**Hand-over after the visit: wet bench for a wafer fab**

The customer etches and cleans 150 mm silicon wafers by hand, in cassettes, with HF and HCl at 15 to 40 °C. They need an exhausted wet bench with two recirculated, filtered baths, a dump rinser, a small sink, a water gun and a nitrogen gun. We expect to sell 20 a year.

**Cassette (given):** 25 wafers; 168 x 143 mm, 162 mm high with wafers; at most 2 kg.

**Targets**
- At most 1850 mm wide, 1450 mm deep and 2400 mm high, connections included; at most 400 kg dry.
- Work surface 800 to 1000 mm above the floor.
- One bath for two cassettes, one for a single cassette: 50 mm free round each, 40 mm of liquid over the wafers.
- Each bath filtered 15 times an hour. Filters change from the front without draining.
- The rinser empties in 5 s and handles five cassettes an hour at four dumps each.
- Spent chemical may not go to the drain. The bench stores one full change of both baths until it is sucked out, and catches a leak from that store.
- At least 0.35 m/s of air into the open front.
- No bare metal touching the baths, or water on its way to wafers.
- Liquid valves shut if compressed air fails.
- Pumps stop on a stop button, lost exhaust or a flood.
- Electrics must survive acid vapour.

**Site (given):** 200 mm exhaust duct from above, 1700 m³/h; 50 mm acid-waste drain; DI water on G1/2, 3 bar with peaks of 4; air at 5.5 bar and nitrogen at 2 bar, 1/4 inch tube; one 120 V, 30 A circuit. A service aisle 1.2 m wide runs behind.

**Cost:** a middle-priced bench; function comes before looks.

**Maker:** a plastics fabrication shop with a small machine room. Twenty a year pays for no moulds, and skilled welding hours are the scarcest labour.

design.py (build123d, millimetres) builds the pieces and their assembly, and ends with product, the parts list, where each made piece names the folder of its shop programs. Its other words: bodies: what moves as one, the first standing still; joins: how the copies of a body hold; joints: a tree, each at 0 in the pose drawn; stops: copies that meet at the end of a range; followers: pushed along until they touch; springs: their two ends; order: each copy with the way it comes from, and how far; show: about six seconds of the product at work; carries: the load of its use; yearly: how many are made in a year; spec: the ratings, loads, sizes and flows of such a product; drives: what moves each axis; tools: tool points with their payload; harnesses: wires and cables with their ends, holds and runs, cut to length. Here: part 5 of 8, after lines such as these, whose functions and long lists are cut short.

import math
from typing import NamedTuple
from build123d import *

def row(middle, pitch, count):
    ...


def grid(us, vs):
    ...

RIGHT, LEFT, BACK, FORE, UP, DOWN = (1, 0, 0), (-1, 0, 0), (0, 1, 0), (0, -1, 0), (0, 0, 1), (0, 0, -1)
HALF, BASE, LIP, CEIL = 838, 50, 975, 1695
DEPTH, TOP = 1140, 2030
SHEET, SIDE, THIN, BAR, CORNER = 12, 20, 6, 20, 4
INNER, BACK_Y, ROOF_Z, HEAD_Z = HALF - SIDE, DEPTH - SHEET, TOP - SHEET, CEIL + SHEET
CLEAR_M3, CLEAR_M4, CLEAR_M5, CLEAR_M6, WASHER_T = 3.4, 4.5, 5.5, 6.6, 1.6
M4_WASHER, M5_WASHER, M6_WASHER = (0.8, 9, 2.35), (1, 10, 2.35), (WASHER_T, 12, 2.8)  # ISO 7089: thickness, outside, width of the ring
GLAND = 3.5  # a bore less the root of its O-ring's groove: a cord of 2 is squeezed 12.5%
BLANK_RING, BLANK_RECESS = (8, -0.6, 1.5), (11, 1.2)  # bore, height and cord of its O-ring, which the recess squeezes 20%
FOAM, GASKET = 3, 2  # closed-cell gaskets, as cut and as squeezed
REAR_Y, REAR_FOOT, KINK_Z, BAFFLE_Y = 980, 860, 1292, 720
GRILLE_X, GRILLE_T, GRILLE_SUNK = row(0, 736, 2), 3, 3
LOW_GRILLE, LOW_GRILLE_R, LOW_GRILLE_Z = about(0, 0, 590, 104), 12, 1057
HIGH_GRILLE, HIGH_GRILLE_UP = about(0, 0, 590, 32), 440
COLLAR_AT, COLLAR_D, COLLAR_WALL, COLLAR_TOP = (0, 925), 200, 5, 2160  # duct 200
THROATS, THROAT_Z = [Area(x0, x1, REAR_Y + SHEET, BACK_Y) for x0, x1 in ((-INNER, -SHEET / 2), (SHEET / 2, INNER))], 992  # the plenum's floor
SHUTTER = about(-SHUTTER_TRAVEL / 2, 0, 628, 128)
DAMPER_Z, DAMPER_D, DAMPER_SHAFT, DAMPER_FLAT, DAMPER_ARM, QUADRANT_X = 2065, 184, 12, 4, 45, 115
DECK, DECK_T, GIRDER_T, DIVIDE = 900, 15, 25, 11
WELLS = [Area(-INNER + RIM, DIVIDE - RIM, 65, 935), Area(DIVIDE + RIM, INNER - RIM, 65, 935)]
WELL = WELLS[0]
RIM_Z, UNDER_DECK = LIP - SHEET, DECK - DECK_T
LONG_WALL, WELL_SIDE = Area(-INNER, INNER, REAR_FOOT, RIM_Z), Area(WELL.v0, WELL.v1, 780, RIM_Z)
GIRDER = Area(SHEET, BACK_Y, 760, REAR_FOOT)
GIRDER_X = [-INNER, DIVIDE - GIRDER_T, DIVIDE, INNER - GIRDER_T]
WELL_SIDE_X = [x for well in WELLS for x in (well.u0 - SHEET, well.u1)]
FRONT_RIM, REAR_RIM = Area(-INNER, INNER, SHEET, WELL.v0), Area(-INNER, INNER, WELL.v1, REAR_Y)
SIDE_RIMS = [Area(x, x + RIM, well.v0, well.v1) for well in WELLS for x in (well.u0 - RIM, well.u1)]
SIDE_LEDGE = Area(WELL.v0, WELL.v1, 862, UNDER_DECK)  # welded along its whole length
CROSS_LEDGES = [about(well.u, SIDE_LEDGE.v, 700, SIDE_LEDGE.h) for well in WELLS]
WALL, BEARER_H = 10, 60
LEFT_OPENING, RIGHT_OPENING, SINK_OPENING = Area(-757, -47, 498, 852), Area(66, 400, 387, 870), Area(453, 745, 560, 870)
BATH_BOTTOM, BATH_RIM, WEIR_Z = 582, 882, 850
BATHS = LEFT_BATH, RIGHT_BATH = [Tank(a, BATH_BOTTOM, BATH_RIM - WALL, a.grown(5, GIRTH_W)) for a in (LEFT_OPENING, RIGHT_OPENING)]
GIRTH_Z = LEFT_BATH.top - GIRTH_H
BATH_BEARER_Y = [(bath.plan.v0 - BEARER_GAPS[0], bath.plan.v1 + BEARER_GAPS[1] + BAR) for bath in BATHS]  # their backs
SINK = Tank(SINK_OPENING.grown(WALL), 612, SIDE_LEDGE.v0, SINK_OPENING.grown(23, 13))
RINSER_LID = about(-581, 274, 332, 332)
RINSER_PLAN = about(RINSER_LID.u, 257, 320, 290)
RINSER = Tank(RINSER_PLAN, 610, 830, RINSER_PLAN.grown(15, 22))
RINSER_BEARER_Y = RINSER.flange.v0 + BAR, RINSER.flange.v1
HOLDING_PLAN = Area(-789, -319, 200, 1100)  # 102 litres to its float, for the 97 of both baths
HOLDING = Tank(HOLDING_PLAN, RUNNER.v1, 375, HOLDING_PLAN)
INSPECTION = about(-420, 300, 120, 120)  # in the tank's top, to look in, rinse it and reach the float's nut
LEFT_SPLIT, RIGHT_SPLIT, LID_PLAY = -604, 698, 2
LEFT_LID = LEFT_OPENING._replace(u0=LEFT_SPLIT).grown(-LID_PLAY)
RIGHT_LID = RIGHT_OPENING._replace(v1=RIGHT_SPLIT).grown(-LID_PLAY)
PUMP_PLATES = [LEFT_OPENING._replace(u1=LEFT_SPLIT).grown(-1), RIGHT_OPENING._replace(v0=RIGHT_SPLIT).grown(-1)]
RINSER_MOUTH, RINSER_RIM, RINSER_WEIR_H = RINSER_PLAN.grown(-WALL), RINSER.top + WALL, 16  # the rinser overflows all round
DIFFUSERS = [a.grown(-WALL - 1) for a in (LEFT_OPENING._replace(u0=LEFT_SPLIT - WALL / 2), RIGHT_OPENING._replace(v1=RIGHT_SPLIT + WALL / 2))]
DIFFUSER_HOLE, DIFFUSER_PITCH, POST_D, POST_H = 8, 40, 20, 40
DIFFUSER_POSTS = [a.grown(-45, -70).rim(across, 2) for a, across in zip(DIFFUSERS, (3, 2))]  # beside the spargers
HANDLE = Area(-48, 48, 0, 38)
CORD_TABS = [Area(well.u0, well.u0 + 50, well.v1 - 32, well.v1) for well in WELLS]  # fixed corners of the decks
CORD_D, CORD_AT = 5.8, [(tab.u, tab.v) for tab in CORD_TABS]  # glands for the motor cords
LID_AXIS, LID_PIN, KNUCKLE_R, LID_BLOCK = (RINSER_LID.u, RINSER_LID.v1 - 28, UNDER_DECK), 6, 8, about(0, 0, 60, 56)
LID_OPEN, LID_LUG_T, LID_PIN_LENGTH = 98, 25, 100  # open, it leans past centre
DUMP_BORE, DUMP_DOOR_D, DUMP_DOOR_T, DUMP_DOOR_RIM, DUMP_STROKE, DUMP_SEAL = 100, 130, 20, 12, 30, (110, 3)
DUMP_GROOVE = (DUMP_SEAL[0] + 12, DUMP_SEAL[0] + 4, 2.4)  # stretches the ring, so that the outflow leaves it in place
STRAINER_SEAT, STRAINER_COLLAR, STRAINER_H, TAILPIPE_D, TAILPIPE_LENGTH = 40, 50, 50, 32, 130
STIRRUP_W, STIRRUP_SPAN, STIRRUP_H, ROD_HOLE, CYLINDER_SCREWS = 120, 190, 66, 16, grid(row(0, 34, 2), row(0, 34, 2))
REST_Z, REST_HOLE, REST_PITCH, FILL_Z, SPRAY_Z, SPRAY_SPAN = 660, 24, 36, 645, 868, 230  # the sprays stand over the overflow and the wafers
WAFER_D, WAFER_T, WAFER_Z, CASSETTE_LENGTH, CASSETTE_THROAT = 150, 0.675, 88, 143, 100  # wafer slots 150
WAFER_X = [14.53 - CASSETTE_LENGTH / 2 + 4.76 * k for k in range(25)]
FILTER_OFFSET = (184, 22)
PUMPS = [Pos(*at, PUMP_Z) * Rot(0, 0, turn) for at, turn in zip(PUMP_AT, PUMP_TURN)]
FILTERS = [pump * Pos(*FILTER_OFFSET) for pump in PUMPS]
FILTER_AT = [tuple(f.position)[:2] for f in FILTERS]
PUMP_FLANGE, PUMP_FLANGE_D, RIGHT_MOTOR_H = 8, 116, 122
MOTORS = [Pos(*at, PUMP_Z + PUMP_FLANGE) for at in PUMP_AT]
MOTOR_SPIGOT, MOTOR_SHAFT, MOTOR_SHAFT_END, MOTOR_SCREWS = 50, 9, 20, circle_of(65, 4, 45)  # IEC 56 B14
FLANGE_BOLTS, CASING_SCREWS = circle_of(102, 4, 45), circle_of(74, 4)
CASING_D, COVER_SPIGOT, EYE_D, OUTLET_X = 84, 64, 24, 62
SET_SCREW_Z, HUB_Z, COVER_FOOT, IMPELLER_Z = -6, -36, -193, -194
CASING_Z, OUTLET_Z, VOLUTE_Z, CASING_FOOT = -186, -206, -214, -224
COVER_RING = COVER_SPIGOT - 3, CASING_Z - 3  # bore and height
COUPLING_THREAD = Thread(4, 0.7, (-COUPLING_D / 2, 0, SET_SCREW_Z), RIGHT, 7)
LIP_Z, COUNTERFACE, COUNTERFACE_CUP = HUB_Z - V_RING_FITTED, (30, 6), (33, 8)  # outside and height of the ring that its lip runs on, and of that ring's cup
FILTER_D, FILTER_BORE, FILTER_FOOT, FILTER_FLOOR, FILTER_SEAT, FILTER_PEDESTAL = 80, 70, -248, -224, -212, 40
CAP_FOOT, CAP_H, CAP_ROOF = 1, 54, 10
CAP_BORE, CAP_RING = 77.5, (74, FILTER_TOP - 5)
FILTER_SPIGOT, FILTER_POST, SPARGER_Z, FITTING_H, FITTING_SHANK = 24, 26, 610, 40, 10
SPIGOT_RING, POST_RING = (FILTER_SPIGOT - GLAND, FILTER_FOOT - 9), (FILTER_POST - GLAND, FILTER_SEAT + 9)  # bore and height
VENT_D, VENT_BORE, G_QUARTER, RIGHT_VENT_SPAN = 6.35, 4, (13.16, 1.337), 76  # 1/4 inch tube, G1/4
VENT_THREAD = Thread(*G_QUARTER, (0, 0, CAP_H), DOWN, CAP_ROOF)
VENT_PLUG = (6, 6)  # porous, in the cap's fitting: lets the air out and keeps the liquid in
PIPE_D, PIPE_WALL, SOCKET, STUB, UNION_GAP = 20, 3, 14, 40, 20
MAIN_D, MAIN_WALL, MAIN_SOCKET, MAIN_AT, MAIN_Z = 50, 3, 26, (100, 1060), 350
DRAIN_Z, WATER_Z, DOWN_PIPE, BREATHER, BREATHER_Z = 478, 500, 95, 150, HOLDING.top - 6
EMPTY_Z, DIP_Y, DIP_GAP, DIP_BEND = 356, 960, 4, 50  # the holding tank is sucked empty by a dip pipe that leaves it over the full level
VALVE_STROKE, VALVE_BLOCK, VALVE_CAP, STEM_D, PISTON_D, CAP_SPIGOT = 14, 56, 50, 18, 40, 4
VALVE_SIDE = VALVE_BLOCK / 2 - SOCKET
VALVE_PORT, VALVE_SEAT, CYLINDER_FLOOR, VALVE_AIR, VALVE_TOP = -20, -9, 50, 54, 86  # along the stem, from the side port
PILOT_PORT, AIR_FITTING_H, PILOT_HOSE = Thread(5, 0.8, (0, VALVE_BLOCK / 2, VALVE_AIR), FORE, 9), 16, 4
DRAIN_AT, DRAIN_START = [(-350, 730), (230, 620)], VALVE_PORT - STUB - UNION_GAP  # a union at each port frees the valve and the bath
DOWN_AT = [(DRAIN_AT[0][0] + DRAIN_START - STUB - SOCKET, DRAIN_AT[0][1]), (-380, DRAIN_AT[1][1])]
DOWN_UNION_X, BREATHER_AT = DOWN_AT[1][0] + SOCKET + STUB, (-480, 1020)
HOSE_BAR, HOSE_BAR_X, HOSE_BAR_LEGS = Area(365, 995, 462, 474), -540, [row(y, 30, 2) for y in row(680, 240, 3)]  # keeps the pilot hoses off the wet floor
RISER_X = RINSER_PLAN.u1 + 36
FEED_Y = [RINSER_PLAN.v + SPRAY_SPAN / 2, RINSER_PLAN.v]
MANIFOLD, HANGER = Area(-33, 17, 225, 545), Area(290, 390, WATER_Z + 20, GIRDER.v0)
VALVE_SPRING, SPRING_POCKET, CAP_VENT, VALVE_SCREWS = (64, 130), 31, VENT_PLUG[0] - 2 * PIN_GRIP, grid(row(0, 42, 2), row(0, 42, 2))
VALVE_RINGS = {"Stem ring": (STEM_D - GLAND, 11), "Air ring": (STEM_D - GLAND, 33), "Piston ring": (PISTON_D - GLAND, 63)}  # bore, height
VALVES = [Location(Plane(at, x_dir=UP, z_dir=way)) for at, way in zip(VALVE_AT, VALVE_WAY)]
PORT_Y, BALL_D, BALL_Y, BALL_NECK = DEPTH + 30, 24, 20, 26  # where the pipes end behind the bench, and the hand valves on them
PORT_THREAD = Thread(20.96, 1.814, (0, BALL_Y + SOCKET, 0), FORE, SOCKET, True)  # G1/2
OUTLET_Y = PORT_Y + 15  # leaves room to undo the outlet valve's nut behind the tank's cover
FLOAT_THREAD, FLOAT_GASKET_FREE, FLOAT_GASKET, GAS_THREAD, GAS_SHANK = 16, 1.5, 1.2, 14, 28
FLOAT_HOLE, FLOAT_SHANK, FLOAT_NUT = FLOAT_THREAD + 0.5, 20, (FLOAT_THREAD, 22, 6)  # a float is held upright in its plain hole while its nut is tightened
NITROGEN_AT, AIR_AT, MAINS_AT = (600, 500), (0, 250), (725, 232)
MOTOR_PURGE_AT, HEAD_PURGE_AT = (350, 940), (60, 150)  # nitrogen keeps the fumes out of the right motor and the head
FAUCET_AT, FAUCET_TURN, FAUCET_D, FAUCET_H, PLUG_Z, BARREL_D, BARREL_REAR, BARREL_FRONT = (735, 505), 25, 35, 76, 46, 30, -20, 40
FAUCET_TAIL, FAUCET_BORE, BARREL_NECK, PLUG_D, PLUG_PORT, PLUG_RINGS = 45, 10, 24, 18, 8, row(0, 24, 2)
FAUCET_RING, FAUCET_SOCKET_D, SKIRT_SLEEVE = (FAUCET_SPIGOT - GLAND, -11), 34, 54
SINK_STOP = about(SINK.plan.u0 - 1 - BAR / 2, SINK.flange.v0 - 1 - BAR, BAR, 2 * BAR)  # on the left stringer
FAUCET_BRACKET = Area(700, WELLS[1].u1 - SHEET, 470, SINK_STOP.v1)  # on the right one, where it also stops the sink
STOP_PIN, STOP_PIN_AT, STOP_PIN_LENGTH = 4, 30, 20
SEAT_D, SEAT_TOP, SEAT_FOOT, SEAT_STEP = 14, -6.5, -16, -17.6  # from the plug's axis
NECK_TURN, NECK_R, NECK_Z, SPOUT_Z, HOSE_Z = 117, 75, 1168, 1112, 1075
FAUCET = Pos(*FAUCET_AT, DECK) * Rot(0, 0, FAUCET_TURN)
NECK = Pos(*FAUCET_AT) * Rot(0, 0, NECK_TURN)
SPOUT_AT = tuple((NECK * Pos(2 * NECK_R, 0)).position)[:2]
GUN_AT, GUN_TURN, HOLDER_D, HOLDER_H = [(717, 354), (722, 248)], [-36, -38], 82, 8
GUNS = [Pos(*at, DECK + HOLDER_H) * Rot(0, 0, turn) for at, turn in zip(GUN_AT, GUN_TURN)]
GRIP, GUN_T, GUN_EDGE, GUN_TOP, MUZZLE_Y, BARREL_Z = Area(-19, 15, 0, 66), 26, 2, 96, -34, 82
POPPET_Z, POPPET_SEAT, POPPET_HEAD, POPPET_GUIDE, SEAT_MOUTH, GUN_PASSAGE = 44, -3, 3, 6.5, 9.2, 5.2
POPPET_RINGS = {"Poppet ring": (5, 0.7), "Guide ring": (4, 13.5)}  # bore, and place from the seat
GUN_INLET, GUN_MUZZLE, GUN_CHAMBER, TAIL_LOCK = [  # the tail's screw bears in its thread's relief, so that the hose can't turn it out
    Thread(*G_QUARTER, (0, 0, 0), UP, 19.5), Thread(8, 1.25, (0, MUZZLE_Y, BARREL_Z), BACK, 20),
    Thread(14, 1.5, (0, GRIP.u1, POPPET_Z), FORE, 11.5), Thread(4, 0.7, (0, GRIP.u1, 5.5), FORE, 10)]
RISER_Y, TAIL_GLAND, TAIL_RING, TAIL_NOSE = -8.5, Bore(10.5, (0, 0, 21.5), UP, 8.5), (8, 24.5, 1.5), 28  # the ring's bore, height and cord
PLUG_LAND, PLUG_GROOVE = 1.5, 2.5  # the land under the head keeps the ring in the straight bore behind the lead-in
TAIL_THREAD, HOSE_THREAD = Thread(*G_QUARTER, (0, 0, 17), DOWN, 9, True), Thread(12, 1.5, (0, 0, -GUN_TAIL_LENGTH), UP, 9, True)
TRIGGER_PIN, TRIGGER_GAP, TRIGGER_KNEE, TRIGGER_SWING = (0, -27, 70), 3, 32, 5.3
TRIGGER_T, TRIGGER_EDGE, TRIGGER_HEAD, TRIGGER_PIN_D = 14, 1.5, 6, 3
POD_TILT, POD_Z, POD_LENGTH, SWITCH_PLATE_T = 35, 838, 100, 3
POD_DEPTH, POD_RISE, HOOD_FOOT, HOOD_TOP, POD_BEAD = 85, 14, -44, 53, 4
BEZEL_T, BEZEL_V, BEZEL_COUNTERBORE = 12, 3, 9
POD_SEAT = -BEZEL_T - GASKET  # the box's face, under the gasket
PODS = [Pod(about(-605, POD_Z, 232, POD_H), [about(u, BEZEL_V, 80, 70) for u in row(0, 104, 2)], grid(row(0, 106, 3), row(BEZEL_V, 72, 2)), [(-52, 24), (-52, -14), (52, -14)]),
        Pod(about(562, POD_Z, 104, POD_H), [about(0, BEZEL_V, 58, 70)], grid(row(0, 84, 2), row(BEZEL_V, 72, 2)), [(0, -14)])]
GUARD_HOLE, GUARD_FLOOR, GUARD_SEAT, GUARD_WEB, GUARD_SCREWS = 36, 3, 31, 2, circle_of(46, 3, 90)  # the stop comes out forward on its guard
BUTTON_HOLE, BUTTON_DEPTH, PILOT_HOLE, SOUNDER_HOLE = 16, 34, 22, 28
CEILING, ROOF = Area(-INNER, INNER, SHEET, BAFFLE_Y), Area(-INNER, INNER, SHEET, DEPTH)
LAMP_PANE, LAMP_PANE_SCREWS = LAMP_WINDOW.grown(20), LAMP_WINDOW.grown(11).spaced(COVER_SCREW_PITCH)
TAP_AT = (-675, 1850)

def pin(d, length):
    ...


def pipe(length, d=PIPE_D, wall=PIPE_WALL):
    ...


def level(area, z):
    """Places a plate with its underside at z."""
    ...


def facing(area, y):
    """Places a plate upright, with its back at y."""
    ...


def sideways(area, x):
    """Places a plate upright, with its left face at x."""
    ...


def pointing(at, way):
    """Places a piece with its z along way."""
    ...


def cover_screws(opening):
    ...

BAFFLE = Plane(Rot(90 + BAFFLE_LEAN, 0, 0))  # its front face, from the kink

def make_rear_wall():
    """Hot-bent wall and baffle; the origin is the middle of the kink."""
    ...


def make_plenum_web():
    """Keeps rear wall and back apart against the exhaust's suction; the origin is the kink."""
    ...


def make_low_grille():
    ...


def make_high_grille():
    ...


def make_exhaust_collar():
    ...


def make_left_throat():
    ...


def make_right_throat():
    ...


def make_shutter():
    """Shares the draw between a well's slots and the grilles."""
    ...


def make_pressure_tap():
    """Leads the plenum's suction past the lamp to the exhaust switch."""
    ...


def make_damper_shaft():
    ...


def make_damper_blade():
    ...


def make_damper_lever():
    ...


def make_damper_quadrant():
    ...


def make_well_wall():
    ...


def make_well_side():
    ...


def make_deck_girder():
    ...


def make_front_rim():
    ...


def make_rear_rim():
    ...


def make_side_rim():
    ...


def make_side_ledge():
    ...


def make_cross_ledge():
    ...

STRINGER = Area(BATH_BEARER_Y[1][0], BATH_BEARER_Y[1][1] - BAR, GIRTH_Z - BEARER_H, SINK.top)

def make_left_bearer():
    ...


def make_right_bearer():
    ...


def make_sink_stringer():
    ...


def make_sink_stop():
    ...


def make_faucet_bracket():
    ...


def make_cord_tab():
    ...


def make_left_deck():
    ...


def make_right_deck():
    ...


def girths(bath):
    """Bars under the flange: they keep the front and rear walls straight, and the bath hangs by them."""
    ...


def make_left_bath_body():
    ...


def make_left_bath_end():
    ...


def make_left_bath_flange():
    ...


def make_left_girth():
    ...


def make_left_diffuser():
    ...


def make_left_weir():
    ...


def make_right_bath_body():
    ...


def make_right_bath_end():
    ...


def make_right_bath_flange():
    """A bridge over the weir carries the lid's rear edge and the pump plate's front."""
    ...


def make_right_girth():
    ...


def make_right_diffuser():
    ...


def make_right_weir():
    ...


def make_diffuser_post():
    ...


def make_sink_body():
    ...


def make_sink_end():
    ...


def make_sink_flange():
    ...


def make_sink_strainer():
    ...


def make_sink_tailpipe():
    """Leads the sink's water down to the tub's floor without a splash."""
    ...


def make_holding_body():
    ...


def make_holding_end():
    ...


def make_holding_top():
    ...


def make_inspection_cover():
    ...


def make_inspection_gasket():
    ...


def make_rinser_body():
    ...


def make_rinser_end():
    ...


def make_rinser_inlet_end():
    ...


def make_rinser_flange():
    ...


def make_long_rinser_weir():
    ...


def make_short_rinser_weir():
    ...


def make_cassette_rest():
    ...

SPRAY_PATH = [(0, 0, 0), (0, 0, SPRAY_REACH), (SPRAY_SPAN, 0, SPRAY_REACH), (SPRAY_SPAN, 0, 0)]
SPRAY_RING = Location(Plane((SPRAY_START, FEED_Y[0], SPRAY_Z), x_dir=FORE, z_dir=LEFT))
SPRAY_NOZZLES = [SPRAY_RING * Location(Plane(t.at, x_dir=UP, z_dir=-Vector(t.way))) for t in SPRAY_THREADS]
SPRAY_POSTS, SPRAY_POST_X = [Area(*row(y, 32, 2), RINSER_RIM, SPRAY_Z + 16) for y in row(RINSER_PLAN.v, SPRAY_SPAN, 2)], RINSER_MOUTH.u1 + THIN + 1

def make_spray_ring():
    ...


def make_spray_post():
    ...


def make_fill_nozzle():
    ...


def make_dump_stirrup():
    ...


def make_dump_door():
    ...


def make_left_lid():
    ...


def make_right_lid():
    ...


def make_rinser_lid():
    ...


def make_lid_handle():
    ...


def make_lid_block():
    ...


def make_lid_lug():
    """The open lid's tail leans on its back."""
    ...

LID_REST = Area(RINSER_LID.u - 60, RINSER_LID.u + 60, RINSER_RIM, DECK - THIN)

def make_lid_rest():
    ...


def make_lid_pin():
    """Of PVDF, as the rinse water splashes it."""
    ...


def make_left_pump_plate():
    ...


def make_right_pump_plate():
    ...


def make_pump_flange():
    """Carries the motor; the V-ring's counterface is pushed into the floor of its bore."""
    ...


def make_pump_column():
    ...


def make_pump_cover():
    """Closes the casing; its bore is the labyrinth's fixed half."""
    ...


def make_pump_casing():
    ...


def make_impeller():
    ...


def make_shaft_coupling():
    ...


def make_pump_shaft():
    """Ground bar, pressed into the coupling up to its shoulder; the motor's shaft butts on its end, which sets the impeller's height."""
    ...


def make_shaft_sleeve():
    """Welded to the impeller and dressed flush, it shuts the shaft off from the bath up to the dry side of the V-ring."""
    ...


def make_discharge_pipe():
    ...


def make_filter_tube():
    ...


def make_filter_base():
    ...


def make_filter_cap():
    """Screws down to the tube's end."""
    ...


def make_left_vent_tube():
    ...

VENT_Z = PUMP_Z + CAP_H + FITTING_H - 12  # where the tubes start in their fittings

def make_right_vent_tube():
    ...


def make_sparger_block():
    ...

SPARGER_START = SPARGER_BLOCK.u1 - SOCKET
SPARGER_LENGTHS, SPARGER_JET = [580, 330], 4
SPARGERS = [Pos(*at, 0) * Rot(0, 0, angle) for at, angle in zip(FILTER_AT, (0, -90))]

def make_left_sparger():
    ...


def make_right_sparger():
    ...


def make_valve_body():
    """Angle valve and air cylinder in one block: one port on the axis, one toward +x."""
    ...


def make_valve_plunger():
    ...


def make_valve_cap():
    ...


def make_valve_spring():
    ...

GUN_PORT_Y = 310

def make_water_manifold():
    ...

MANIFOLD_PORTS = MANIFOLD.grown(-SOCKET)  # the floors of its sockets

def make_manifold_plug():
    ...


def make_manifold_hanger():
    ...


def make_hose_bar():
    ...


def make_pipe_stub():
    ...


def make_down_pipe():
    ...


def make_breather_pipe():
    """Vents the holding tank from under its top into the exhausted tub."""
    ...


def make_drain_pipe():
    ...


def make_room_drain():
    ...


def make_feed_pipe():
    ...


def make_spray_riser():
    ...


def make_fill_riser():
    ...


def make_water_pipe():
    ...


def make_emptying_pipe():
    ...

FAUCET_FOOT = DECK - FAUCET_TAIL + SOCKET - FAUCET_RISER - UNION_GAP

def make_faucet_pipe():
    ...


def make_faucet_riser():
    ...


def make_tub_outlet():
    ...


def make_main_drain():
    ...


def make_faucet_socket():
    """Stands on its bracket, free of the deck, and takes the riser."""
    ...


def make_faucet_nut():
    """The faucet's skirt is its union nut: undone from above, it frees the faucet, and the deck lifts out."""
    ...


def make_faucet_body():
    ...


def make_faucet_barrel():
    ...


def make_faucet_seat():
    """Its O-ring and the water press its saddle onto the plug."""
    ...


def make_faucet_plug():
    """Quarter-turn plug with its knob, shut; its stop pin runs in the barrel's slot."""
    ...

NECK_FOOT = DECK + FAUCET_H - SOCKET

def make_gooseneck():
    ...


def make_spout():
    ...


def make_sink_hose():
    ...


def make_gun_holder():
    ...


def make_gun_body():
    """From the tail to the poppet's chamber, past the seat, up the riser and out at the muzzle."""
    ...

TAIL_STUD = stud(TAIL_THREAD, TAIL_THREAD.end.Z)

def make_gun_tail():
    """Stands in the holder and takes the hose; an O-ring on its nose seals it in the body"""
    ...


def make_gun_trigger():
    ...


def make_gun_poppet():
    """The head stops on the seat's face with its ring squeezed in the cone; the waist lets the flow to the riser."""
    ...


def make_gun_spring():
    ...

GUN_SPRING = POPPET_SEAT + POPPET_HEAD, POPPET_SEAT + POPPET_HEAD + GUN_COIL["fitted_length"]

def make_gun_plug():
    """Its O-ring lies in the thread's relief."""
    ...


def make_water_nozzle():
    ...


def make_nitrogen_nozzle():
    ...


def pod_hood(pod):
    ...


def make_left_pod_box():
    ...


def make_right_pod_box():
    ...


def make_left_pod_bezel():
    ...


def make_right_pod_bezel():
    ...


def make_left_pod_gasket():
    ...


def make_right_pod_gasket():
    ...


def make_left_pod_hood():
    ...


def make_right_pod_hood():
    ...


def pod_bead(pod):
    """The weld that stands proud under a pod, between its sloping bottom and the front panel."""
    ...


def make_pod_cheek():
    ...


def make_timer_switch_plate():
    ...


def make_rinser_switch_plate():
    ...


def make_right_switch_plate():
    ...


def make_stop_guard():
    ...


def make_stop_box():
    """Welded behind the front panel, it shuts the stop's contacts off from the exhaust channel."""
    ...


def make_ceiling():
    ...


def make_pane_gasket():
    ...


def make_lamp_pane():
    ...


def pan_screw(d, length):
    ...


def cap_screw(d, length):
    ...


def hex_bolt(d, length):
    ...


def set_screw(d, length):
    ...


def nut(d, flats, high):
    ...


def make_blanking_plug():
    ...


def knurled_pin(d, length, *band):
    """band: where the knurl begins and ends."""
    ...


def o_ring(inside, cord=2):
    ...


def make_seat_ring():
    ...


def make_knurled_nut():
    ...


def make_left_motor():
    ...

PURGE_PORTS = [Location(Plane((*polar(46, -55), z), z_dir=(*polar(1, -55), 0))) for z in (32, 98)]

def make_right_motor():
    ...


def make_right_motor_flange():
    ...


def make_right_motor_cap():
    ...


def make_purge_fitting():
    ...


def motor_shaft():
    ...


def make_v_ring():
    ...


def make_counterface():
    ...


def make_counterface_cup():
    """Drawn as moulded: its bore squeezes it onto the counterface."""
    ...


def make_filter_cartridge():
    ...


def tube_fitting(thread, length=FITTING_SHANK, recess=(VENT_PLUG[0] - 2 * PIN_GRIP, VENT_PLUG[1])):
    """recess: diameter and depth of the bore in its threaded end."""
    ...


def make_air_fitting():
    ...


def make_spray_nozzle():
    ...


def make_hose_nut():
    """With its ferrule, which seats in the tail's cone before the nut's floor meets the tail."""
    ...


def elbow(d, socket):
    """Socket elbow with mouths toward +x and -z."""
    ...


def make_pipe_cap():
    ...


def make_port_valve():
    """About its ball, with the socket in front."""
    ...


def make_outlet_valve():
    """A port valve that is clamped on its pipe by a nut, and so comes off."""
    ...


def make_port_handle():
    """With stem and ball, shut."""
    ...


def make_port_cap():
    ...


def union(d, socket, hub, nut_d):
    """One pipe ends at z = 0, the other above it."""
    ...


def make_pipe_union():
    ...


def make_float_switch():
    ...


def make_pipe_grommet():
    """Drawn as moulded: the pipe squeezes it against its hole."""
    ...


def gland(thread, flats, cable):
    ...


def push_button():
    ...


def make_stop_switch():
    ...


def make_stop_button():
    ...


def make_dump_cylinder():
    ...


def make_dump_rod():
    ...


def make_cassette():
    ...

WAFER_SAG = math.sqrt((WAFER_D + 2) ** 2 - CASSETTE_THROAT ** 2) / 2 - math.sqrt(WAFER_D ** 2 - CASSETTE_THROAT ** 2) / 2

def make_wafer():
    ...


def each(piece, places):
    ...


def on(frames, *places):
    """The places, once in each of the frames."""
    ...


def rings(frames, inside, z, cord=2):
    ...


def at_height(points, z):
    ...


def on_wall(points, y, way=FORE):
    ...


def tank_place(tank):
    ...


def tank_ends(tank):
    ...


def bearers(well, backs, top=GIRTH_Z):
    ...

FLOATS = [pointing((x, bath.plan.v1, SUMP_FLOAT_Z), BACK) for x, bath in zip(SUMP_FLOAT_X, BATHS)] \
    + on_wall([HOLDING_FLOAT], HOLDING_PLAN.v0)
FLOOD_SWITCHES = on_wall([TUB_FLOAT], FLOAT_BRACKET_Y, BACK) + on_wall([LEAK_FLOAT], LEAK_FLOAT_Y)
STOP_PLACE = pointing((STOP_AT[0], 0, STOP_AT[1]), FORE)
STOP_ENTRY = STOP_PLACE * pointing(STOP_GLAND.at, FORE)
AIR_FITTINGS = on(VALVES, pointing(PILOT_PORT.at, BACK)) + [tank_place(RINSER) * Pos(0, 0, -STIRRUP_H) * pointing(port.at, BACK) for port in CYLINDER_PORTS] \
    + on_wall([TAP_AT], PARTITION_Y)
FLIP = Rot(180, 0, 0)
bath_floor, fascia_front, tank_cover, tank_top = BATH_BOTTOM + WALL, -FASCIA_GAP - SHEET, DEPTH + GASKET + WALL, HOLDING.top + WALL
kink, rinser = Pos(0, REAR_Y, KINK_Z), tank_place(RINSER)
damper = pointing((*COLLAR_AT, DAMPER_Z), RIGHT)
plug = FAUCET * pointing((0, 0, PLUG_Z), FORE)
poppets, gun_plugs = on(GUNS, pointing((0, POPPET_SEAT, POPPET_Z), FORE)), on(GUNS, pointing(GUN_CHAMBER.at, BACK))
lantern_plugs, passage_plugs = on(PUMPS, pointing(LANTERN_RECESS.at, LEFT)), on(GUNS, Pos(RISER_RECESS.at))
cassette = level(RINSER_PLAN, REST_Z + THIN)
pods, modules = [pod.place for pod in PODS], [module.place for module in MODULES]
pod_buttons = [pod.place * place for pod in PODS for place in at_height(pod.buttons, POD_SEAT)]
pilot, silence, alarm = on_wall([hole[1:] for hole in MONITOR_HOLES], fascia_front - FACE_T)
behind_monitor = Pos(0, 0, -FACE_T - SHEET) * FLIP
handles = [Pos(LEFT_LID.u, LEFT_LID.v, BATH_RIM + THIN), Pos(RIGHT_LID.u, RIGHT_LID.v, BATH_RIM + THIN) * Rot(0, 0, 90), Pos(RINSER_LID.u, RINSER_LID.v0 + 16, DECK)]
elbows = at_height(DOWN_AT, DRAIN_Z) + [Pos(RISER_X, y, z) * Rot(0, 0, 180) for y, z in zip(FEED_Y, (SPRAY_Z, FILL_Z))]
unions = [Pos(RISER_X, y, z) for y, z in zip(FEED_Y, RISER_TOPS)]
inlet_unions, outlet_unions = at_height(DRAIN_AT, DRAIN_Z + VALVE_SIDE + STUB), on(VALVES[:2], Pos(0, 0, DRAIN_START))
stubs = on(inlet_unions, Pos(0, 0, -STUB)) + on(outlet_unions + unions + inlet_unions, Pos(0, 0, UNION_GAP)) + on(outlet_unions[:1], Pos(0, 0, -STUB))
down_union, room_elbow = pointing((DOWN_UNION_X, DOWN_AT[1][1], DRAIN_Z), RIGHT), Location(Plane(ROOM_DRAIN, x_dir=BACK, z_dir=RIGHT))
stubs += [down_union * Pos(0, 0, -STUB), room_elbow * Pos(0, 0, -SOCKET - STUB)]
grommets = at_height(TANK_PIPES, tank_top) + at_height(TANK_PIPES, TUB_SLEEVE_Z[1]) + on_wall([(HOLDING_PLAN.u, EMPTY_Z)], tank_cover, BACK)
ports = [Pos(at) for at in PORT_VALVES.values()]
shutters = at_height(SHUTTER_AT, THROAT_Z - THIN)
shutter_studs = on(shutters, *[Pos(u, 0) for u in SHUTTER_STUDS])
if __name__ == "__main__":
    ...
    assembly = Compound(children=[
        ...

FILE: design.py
        kink * make_rear_wall(),  # Rear wall-1
        kink * pointing((-SHEET / 2, 0, 0), RIGHT) * make_plenum_web(),  # Plenum web-1

        *each(make_low_grille(), on_wall(grid(GRILLE_X, [LOW_GRILLE_Z]), REAR_Y + GRILLE_SUNK + GRILLE_T)),  # Low grille
        *each(make_high_grille(), [kink * Location(BAFFLE) * Pos(x, HIGH_GRILLE_UP, -GRILLE_SUNK - GRILLE_T) for x in GRILLE_X]),  # High grille
        Pos(*COLLAR_AT, ROOF_Z) * make_exhaust_collar(),  # Exhaust collar-1
        level(THROATS[0], THROAT_Z) * make_left_throat(),  # Left throat-1
        level(THROATS[1], THROAT_Z) * make_right_throat(),  # Right throat-1
        *each(make_shutter(), on(shutters, level(SHUTTER, 0))),  # Shutter
        *each(hex_bolt(6, 35), on(shutter_studs, Pos(0, 0, THIN + SHEET + WASHER_T))),  # Shutter bolt
        *each(pipe(*M6_WASHER), on(shutter_studs, Pos(0, 0, THIN + SHEET))),  # Throat washer
        *each(pipe(*M6_WASHER), on(shutter_studs, FLIP)),  # Shutter washer
        *each(make_knurled_nut(), on(shutter_studs, Pos(0, 0, -WASHER_T) * FLIP)),  # Shutter nut
        on_wall([TAP_AT], BAFFLE_Y)[0] * make_pressure_tap(),  # Pressure tap-1
        damper * make_damper_shaft(),  # Damper shaft-1
        damper * pointing((DAMPER_FLAT, 0, 0), RIGHT) * make_damper_blade(),  # Damper blade-1
        damper * Pos(0, 0, QUADRANT_X) * make_damper_quadrant(),  # Damper quadrant-1
        damper * Pos(0, DAMPER_ARM / 2, QUADRANT_X + THIN) * make_damper_lever(),  # Damper lever-1
        damper * Pos(0, DAMPER_ARM, QUADRANT_X - WASHER_T) * FLIP * hex_bolt(6, 25),  # Damper bolt-1
        *each(pipe(*M6_WASHER), [damper * Pos(0, DAMPER_ARM, z) for z in (QUADRANT_X - WASHER_T, QUADRANT_X + 2 * THIN)]),  # Damper washer
        damper * Pos(0, DAMPER_ARM, QUADRANT_X + 2 * THIN + WASHER_T) * make_knurled_nut(),  # Damper nut-1

        *each(make_deck_girder(), [sideways(GIRDER, x) for x in GIRDER_X]),  # Deck girder
        *each(make_well_wall(), [facing(LONG_WALL, y) for y in (WELL.v0, WELL.v1 + SHEET)]),  # Well wall
        *each(make_well_side(), [sideways(WELL_SIDE, x) for x in WELL_SIDE_X]),  # Well side
        level(FRONT_RIM, RIM_Z) * make_front_rim(),  # Front rim-1
        level(REAR_RIM, RIM_Z) * make_rear_rim(),  # Rear rim-1
        *each(make_side_rim(), [level(a, RIM_Z) for a in SIDE_RIMS]),  # Side rim
        *each(make_side_ledge(), [sideways(SIDE_LEDGE, x) for well in WELLS for x in (well.u0, well.u1 - SHEET)]),  # Side ledge
        *each(make_cross_ledge(), [facing(a, y) for a in CROSS_LEDGES for y in (WELL.v0 + SHEET, WELL.v1)]),  # Cross ledge
        *each(make_left_bearer(), bearers(WELLS[0], BATH_BEARER_Y[0]) + bearers(WELLS[0], RINSER_BEARER_Y, RINSER.top)),  # Left bearer
        *each(make_right_bearer(), bearers(WELLS[1], BATH_BEARER_Y[1])),  # Right bearer
        *each(make_sink_stringer(), [sideways(STRINGER, x) for x in (SINK.plan.u0 - 1 - BAR, SINK.plan.u1 + 1)]),  # Sink stringer
        level(SINK_STOP, SINK.top) * make_sink_stop(),  # Sink stop-1
        *each(make_cord_tab(), [level(tab, DECK - SHEET) for tab in CORD_TABS]),  # Cord tab
        level(WELLS[0], UNDER_DECK) * make_left_deck(),  # Left deck-1
        level(WELLS[1], UNDER_DECK) * make_right_deck(),  # Right deck-1
        *each(gland(12, 15, CORD_D), at_height(CORD_AT, DECK)),  # Deck gland

        tank_place(LEFT_BATH) * make_left_bath_body(),  # Left bath body-1
        *each(make_left_bath_end(), tank_ends(LEFT_BATH)),  # Left bath end
        level(LEFT_BATH.flange, LEFT_BATH.top) * make_left_bath_flange(),  # Left bath flange-1
        *each(make_left_girth(), [level(a, GIRTH_Z) for a in girths(LEFT_BATH)]),  # Left girth
        level(DIFFUSERS[0], bath_floor + POST_H) * make_left_diffuser(),  # Left diffuser-1
        pointing((LEFT_SPLIT - WALL / 2, LEFT_OPENING.v, bath_floor), RIGHT) * make_left_weir(),  # Left weir-1
        tank_place(RIGHT_BATH) * make_right_bath_body(),  # Right bath body-1
        *each(make_right_bath_end(), tank_ends(RIGHT_BATH)),  # Right bath end
        level(RIGHT_BATH.flange, RIGHT_BATH.top) * make_right_bath_flange(),  # Right bath flange-1
        *each(make_right_girth(), [level(a, GIRTH_Z) for a in girths(RIGHT_BATH)]),  # Right girth
        level(DIFFUSERS[1], bath_floor + POST_H) * make_right_diffuser(),  # Right diffuser-1
        pointing((RIGHT_OPENING.u, RIGHT_SPLIT + WALL / 2, bath_floor), FORE) * make_right_weir(),  # Right weir-1
        *each(make_diffuser_post(), at_height(sum(DIFFUSER_POSTS, []), bath_floor)),  # Diffuser post
        tank_place(SINK) * make_sink_body(),  # Sink body-1
        *each(make_sink_end(), tank_ends(SINK)),  # Sink end
        level(SINK.flange, SINK.top) * make_sink_flange(),  # Sink flange-1
        level(SINK.plan, SINK.bottom + WALL) * make_sink_strainer(),  # Sink strainer-1
        level(SINK.plan, SINK.bottom + WALL - STRAINER_H + SOCKET) * FLIP * make_sink_tailpipe(),  # Sink tailpipe-1
        tank_place(HOLDING) * make_holding_body(),  # Holding body-1
        *each(make_holding_end(), tank_ends(HOLDING)),  # Holding end
        level(HOLDING_PLAN, HOLDING.top) * make_holding_top(),  # Holding top-1
        level(INSPECTION, tank_top) * make_inspection_gasket(),  # Inspection gasket-1
        level(INSPECTION, tank_top + GASKET) * make_inspection_cover(),  # Inspection cover-1
        *each(pan_screw(5, 18), at_height(cover_screws(INSPECTION), tank_top + GASKET + THIN)),  # Inspection screw
        *each(make_pipe_grommet(), grommets),  # Pipe grommet
        *each(make_float_switch(), on(FLOATS, Pos(0, 0, FLOAT_GASKET))),  # Float switch
        *each(pipe(FLOAT_GASKET_FREE, FLOAT_THREAD + 6, 3), FLOATS),  # Float gasket
        *each(make_float_switch(), FLOOD_SWITCHES),  # Flood switch
        *each(nut(*FLOAT_NUT), on(FLOATS, Pos(0, 0, -WALL) * FLIP) + on(FLOOD_SWITCHES, Pos(0, 0, -SHEET) * FLIP)),  # Float nut
        level(LEFT_LID, BATH_RIM) * make_left_lid(),  # Left lid-1
        level(RIGHT_LID, BATH_RIM) * make_right_lid(),  # Right lid-1
        *each(make_lid_handle(), on(handles, Pos(0, 0, HANDLE.h) * Rot(-90, 0, 0))),  # Lid handle

        rinser * make_rinser_body(),  # Rinser body-1
        tank_ends(RINSER)[0] * make_rinser_end(),  # Rinser end-1
        tank_ends(RINSER)[1] * make_rinser_inlet_end(),  # Rinser inlet end-1
        level(RINSER.flange, RINSER.top) * make_rinser_flange(),  # Rinser flange-1
        *each(make_long_rinser_weir(), [pointing((RINSER_MOUTH.u, y, RINSER_RIM), FORE) for y in (RINSER_MOUTH.v0, RINSER_MOUTH.v1 + THIN)]),  # Long rinser weir
        *each(make_short_rinser_weir(), [pointing((x, RINSER_MOUTH.v, RINSER_RIM), RIGHT) for x in (RINSER_MOUTH.u0 - THIN, RINSER_MOUTH.u1)]),  # Short rinser weir
        level(RINSER_PLAN, REST_Z) * make_cassette_rest(),  # Cassette rest-1
        SPRAY_RING * make_spray_ring(),  # Spray ring-1
        *each(make_spray_nozzle(), SPRAY_NOZZLES),  # Spray nozzle
        *each(make_spray_post(), [sideways(post, SPRAY_POST_X) for post in SPRAY_POSTS]),  # Spray post
        SPRAY_RING * Pos(SPRAY_PATH[-1]) * FLIP * make_pipe_cap(),  # Spray cap-1
        pointing((RISER_X - SOCKET, FEED_Y[1], FILL_Z), LEFT) * make_fill_nozzle(),  # Fill nozzle-1
        rinser * Pos(0, 0, -STIRRUP_H) * make_dump_stirrup(),  # Dump stirrup-1
        rinser * Pos(0, 0, -STIRRUP_H) * make_dump_cylinder(),  # Dump cylinder-1
        rinser * Pos(0, 0, -STIRRUP_H) * make_dump_rod(),  # Dump rod-1
        *each(pan_screw(5, 20), on([rinser], *at_height(CYLINDER_SCREWS, WALL - STIRRUP_H))),  # Cylinder screw
        rinser * make_dump_door(),  # Dump door-1
        rinser * Pos(0, 0, -1.25) * o_ring(DUMP_GROOVE[1] - 0.4, DUMP_SEAL[1]),  # Dump seal-1
        level(RINSER_LID, DECK - THIN) * make_rinser_lid(),  # Rinser lid-1
        Pos(LID_AXIS) * make_lid_block(),  # Lid block-1
        *each(make_lid_lug(), [Pos(LID_AXIS) * pointing((x - LID_LUG_T / 2, 0, 0), RIGHT) for x in row(0, LID_BLOCK.w + LID_LUG_T + 1.2, 2)]),  # Lid lug
        Pos(LID_AXIS) * pointing((LID_PIN_LENGTH / 2, 0, 0), LEFT) * make_lid_pin(),  # Lid pin-1
        facing(LID_REST, RINSER_LID.v0 + THIN) * make_lid_rest(),  # Lid rest-1
        cassette * make_cassette(),  # Cassette-1
        *each(make_wafer(), [cassette * pointing((x, 0, WAFER_Z - WAFER_SAG), RIGHT) for x in WAFER_X]),  # Wafer

        level(PUMP_PLATES[0], BATH_RIM) * make_left_pump_plate(),  # Left pump plate-1
        level(PUMP_PLATES[1], BATH_RIM) * make_right_pump_plate(),  # Right pump plate-1
        MOTORS[0] * make_left_motor(),  # Left motor-1
        MOTORS[1] * make_right_motor(),  # Right motor-1
        MOTORS[1] * make_right_motor_flange(),  # Right motor flange-1
        MOTORS[1] * Pos(0, 0, RIGHT_MOTOR_H) * make_right_motor_cap(),  # Right motor cap-1
        *each(make_purge_fitting(), on(MOTORS[1:], *PURGE_PORTS)),  # Purge fitting
        PUMPS[0] * Pos(0, 0, PUMP_FLANGE) * motor_shaft(),  # Left motor shaft-1
        PUMPS[1] * Pos(0, 0, PUMP_FLANGE) * motor_shaft(),  # Right motor shaft-1
        *each(make_pump_flange(), PUMPS),  # Pump flange
        *each(make_pump_column(), PUMPS),  # Pump column
        *each(make_pump_cover(), PUMPS),  # Pump cover
        *rings(PUMPS, *COVER_RING),  # Cover ring
        *each(cap_screw(5, 16), on(PUMPS, *[p * FLIP for p in at_height(MOTOR_SCREWS, -M5_WASHER[0])])),  # Motor screw
        *each(pipe(*M5_WASHER), on(PUMPS, *at_height(MOTOR_SCREWS, -M5_WASHER[0]))),  # Motor washer
        *each(hex_bolt(5, 20), on(PUMPS, *at_height(FLANGE_BOLTS, PUMP_FLANGE + M5_WASHER[0]))),  # Flange bolt
        *each(pipe(*M5_WASHER), on(PUMPS, *at_height(FLANGE_BOLTS, PUMP_FLANGE))),  # Flange washer
        *each(make_shaft_coupling(), PUMPS),  # Shaft coupling
        *each(make_pump_shaft(), PUMPS),  # Pump shaft
        *each(set_screw(4, 6), on(PUMPS, pointing(COUPLING_THREAD.at, LEFT))),  # Shaft screw
        *each(make_shaft_sleeve(), on(PUMPS, Pos(0, 0, IMPELLER_Z))),  # Shaft sleeve
        *each(make_v_ring(), on(PUMPS, Pos(0, 0, HUB_Z))),  # V ring
        *each(make_impeller(), on(PUMPS, Pos(0, 0, IMPELLER_Z))),  # Impeller
        *each(make_counterface(), on(PUMPS, Pos(0, 0, LIP_Z))),  # Counterface
        *each(make_counterface_cup(), on(PUMPS, Pos(0, 0, LIP_Z))),  # Counterface cup
        *each(make_blanking_plug(), lantern_plugs),  # Lantern plug
        *rings(lantern_plugs, *BLANK_RING),  # Lantern ring
        *each(make_pump_casing(), PUMPS),  # Pump casing
        *each(cap_screw(4, 20), on(PUMPS, *at_height(CASING_SCREWS, CASING_Z + WALL))),  # Casing screw
        *each(make_discharge_pipe(), on(PUMPS, pointing((OUTLET_X - SOCKET, FILTER_OFFSET[1], OUTLET_Z), RIGHT))),  # Discharge pipe
        *each(make_filter_tube(), FILTERS),  # Filter tube
        *each(make_filter_base(), FILTERS),  # Filter base
        *rings(FILTERS, *SPIGOT_RING),  # Spigot ring
        *rings(FILTERS, *POST_RING),  # Post ring
        *each(make_filter_cartridge(), on(FILTERS, Pos(0, 0, FILTER_SEAT))),  # Filter cartridge
        *each(make_filter_cap(), FILTERS),  # Filter cap
        *rings(FILTERS, *CAP_RING),  # Cap ring
        *each(tube_fitting(VENT_THREAD.d), on(FILTERS, Pos(0, 0, CAP_H)) + [pointing((MANIFOLD.u1, GUN_PORT_Y, WATER_Z), RIGHT)]),  # Tube fitting
        *each(pin(*VENT_PLUG), on(FILTERS, Pos(0, 0, CAP_H - FITTING_SHANK))),  # Vent plug
        Pos(*FILTER_AT[0], VENT_Z) * make_left_vent_tube(),  # Left vent tube-1
        Pos(*FILTER_AT[1], VENT_Z) * make_right_vent_tube(),  # Right vent tube-1
        *each(make_sparger_block(), on(SPARGERS, Pos(0, 0, bath_floor))),  # Sparger block
        SPARGERS[0] * pointing((SPARGER_START, 0, SPARGER_Z), RIGHT) * make_left_sparger(),  # Left sparger-1
        SPARGERS[1] * pointing((SPARGER_START, 0, SPARGER_Z), RIGHT) * make_right_sparger(),  # Right sparger-1
        *each(make_pipe_cap(), [s * pointing((SPARGER_START + n, 0, SPARGER_Z), RIGHT) for s, n in zip(SPARGERS, SPARGER_LENGTHS)]),  # Pipe cap

        *each(make_valve_body(), VALVES),  # Valve body
        *each(make_valve_plunger(), VALVES),  # Valve plunger
        *each(make_seat_ring(), on(VALVES, Pos(0, 0, VALVE_SEAT))),  # Seat ring
        *rings(VALVES, *VALVE_RINGS["Stem ring"]),  # Stem ring
        *rings(VALVES, *VALVE_RINGS["Air ring"]),  # Air ring
        *rings(VALVES, *VALVE_RINGS["Piston ring"]),  # Piston ring
        *each(make_valve_spring(), on(VALVES, Pos(0, 0, VALVE_SPRING[0]))),  # Valve spring
        *each(make_valve_cap(), on(VALVES, Pos(0, 0, VALVE_TOP))),  # Valve cap
        *each(pin(*VENT_PLUG), on(VALVES, Pos(0, 0, VALVE_SPRING[1]))),  # Cap vent
        *each(hex_bolt(6, 65), on(VALVES, *at_height(VALVE_SCREWS, VALVE_TOP + VALVE_CAP + WASHER_T))),  # Valve screw
        *each(pipe(*M6_WASHER), on(VALVES, *at_height(VALVE_SCREWS, VALVE_TOP + VALVE_CAP))),  # Valve washer
        *each(make_air_fitting(), AIR_FITTINGS),  # Air fitting
        *each(elbow(PIPE_D, SOCKET), elbows + [room_elbow]),  # Elbow
        *each(make_pipe_stub(), stubs),  # Pipe stub
        *each(make_pipe_union(), inlet_unions + outlet_unions + [down_union]),  # Valve union
        *each(make_down_pipe(), at_height(DOWN_AT, DRAIN_Z - SOCKET - DOWN_PIPE)),  # Down pipe
        Pos(*BREATHER_AT, BREATHER_Z) * make_breather_pipe(),  # Breather pipe-1
        sideways(HOSE_BAR, HOSE_BAR_X - SHEET / 2) * make_hose_bar(),  # Hose bar-1
        VALVES[1] * Pos(0, 0, DRAIN_START) * FLIP * make_drain_pipe(),  # Drain pipe-1
        *each(make_feed_pipe(), on(VALVES[2:], Pos(0, 0, VALVE_PORT) * FLIP)),  # Feed pipe
        Pos(RISER_X, FEED_Y[0], WATER_Z + VALVE_SIDE) * make_spray_riser(),  # Spray riser-1
        Pos(RISER_X, FEED_Y[1], WATER_Z + VALVE_SIDE) * make_fill_riser(),  # Fill riser-1
        *each(make_pipe_union(), unions),  # Riser union
        level(MANIFOLD, WATER_Z) * make_water_manifold(),  # Water manifold-1
        pointing((MANIFOLD.u, MANIFOLD_PORTS.v0, WATER_Z), FORE) * make_manifold_plug(),  # Manifold plug-1
        sideways(HANGER, MANIFOLD.u - SHEET / 2) * make_manifold_hanger(),  # Manifold hanger-1
        pointing((MANIFOLD.u, MANIFOLD_PORTS.v1, WATER_Z), BACK) * make_water_pipe(),  # Water pipe-1
        Pos(*FAUCET_AT, FAUCET_FOOT) * Rot(0, 180, 0) * make_faucet_pipe(),  # Faucet pipe-1
        Pos(*FAUCET_AT, FAUCET_FOOT) * make_pipe_union(),  # Faucet union-1
        Pos(*FAUCET_AT, FAUCET_FOOT + UNION_GAP) * make_faucet_riser(),  # Faucet riser-1
        Location(Plane((HOLDING_PLAN.u, OUTLET_Y, EMPTY_Z), x_dir=DOWN, z_dir=FORE)) * make_emptying_pipe(),  # Emptying pipe-1
        room_elbow * pointing((SOCKET, 0, 0), RIGHT) * make_room_drain(),  # Room drain-1
        *each(make_port_valve(), ports[:2]),  # Port valve
        *each(make_port_handle(), ports[:2]),  # Port handle
        ports[2] * make_outlet_valve(),  # Outlet valve-1
        ports[2] * make_port_handle(),  # Outlet handle-1
        *each(make_port_cap(), on(ports, pointing(PORT_THREAD.at, BACK))),  # Port cap
        Pos(*MAIN_AT, MAIN_Z + MAIN_SOCKET) * make_tub_outlet(),  # Tub outlet-1
        Location(Plane((*MAIN_AT, MAIN_Z), x_dir=BACK, z_dir=DOWN)) * elbow(MAIN_D, MAIN_SOCKET),  # Main elbow-1
        pointing((MAIN_AT[0], MAIN_AT[1] + MAIN_SOCKET, MAIN_Z), BACK) * make_main_drain(),  # Main drain-1
        pointing((MAIN_AT[0], PORT_Y, MAIN_Z), BACK) * union(MAIN_D, MAIN_SOCKET, 62, 82),  # Drain union-1
        *each(tube_fitting(GAS_THREAD, GAS_SHANK, (VENT_D, 12)), on_wall([NITROGEN_AT], DEPTH, BACK) + at_height([AIR_AT], TOP)),  # Gas inlet
        *each(tube_fitting(GAS_THREAD, GAS_SHANK, (PILOT_HOSE, 12)), on_wall([MOTOR_PURGE_AT], DEPTH, BACK) + at_height([HEAD_PURGE_AT], TOP)),  # Purge inlet

        FAUCET * make_faucet_body(),  # Faucet body-1
        FAUCET * make_faucet_nut(),  # Faucet nut-1
        FAUCET * make_faucet_socket(),  # Faucet socket-1
        *rings([FAUCET], *FAUCET_RING),  # Socket ring
        level(FAUCET_BRACKET, SINK.top) * make_faucet_bracket(),  # Faucet bracket-1
        plug * make_faucet_barrel(),  # Faucet barrel-1
        FAUCET * Pos(0, 0, PLUG_Z) * make_faucet_seat(),  # Faucet seat-1
        FAUCET * Pos(0, 0, PLUG_Z + (SEAT_FOOT + SEAT_STEP) / 2) * o_ring(FAUCET_BORE),  # Faucet ring-1

        plug * make_faucet_plug(),  # Faucet plug-1
        *each(o_ring(PLUG_D - GLAND), [plug * Pos(0, 0, z) for z in PLUG_RINGS]),  # Plug ring
        FAUCET * Pos(0, -STOP_PIN_AT, PLUG_Z - BARREL_D / 2) * knurled_pin(STOP_PIN, STOP_PIN_LENGTH, 7, 13),  # Plug pin-1
        NECK * Pos(0, 0, NECK_FOOT) * make_gooseneck(),  # Gooseneck-1
        Pos(*SPOUT_AT, SPOUT_Z) * make_spout(),  # Spout-1
        Pos(*SPOUT_AT, HOSE_Z) * make_sink_hose(),  # Sink hose-1
        *each(make_gun_holder(), at_height(GUN_AT, DECK)),  # Gun holder
        *each(make_gun_body(), GUNS),  # Gun body
        *each(make_gun_tail(), GUNS),  # Gun tail
        *each(make_hose_nut(), on(GUNS, Pos(HOSE_THREAD.at))),  # Hose nut
        GUNS[0] * pointing((0, MUZZLE_Y, BARREL_Z), FORE) * make_nitrogen_nozzle(),  # Nitrogen nozzle-1
        GUNS[1] * pointing((0, MUZZLE_Y, BARREL_Z), FORE) * make_water_nozzle(),  # Water nozzle-1
        *each(make_gun_trigger(), on(GUNS, pointing(TRIGGER_PIN, RIGHT))),  # Gun trigger
        *each(knurled_pin(TRIGGER_PIN_D, 24, 20, 24), on(GUNS, pointing(TRIGGER_PIN, RIGHT) * Pos(0, 0, -12))),  # Trigger pin
        *each(make_gun_poppet(), poppets),  # Gun poppet
        *rings(poppets, *POPPET_RINGS["Poppet ring"], 1.5),  # Poppet ring
        *rings(poppets, *POPPET_RINGS["Guide ring"], 1.5),  # Guide ring
        *each(make_gun_spring(), on(GUNS, pointing((0, GUN_SPRING[0], POPPET_Z), BACK))),  # Gun spring
        *each(make_gun_plug(), gun_plugs),  # Gun plug
        *rings(gun_plugs, 12, -PLUG_LAND - PLUG_GROOVE / 2, 1.5),  # Chamber ring
        *each(make_blanking_plug(), passage_plugs),  # Passage screw
        *rings(passage_plugs, *BLANK_RING),  # Passage ring
        *rings(GUNS, *TAIL_RING),  # Tail ring
        *each(set_screw(4, 8), on(GUNS, pointing((0, TAIL_STUD[-1][0] / 2 + 8, TAIL_LOCK.at[2]), BACK))),  # Tail screw

        pods[0] * make_left_pod_box(),  # Left pod box-1
        pods[1] * make_right_pod_box(),  # Right pod box-1
        pods[0] * facing(pod_hood(PODS[0]), POD_LENGTH / 2 + THIN) * make_left_pod_hood(),  # Left pod hood-1
        pods[1] * facing(pod_hood(PODS[1]), POD_LENGTH / 2 + THIN) * make_right_pod_hood(),  # Right pod hood-1
        *each(make_pod_cheek(), [pointing((x, SHEET, POD_Z), RIGHT) for pod in PODS for x in (pod.opening.u0 - THIN, pod.opening.u1)]),  # Pod cheek
        Pos(PODS[0].opening.u, 0, PODS[0].opening.v0) * pod_bead(PODS[0]),  # Left pod bead-1
        Pos(PODS[1].opening.u, 0, PODS[1].opening.v0) * pod_bead(PODS[1]),  # Right pod bead-1
        pods[0] * Pos(0, 0, POD_SEAT) * make_left_pod_gasket(),  # Left pod gasket-1
        pods[1] * Pos(0, 0, POD_SEAT) * make_right_pod_gasket(),  # Right pod gasket-1
        pods[0] * Pos(0, 0, -BEZEL_T) * make_left_pod_bezel(),  # Left pod bezel-1
        pods[1] * Pos(0, 0, -BEZEL_T) * make_right_pod_bezel(),  # Right pod bezel-1
        *each(pan_screw(4, 16), [pod.place * place for pod in PODS for place in at_height(pod.screws, THIN - BEZEL_T)]),  # Bezel screw
        pods[0] * level(PODS[0].windows[0], POD_SEAT - SWITCH_PLATE_T) * make_timer_switch_plate(),  # Timer switch plate-1
        pods[0] * level(PODS[0].windows[1], POD_SEAT - SWITCH_PLATE_T) * make_rinser_switch_plate(),  # Rinser switch plate-1
        pods[1] * level(PODS[1].windows[0], POD_SEAT - SWITCH_PLATE_T) * make_right_switch_plate(),  # Right switch plate-1
        *each(push_button(), pod_buttons),  # Pod button
        *each(nut(BUTTON_HOLE, 19, 4), on(pod_buttons, Pos(0, 0, -SWITCH_PLATE_T) * FLIP) + [silence * behind_monitor]),  # Button nut
        *each(gland(12, 15, CORD_D), on(pods, Pos(0, 0, -POD_DEPTH) * FLIP)),  # Pod gland
        STOP_PLACE * make_stop_guard(),  # Stop guard-1
        *each(cap_screw(3, 10), on([STOP_PLACE], *at_height(GUARD_SCREWS, GUARD_WEB))),  # Guard screw
        STOP_PLACE * make_stop_box(),  # Stop box-1
        STOP_ENTRY * gland(12, 15, CORD_D),  # Stop gland-1
        STOP_PLACE * make_stop_switch(),  # Stop switch-1
        STOP_PLACE * make_stop_button(),  # Stop button-1
        *each(nut(PILOT_HOLE, 27, 5), [STOP_PLACE * Pos(0, 0, -GUARD_FLOOR) * FLIP, pilot * behind_monitor]),  # Panel nut

        level(CEILING, CEIL) * make_ceiling(),  # Ceiling-1
        level(LAMP_PANE, HEAD_Z) * make_pane_gasket(),  # Pane gasket-1
        level(LAMP_PANE, HEAD_Z + GASKET) * make_lamp_pane(),  # Lamp pane-1
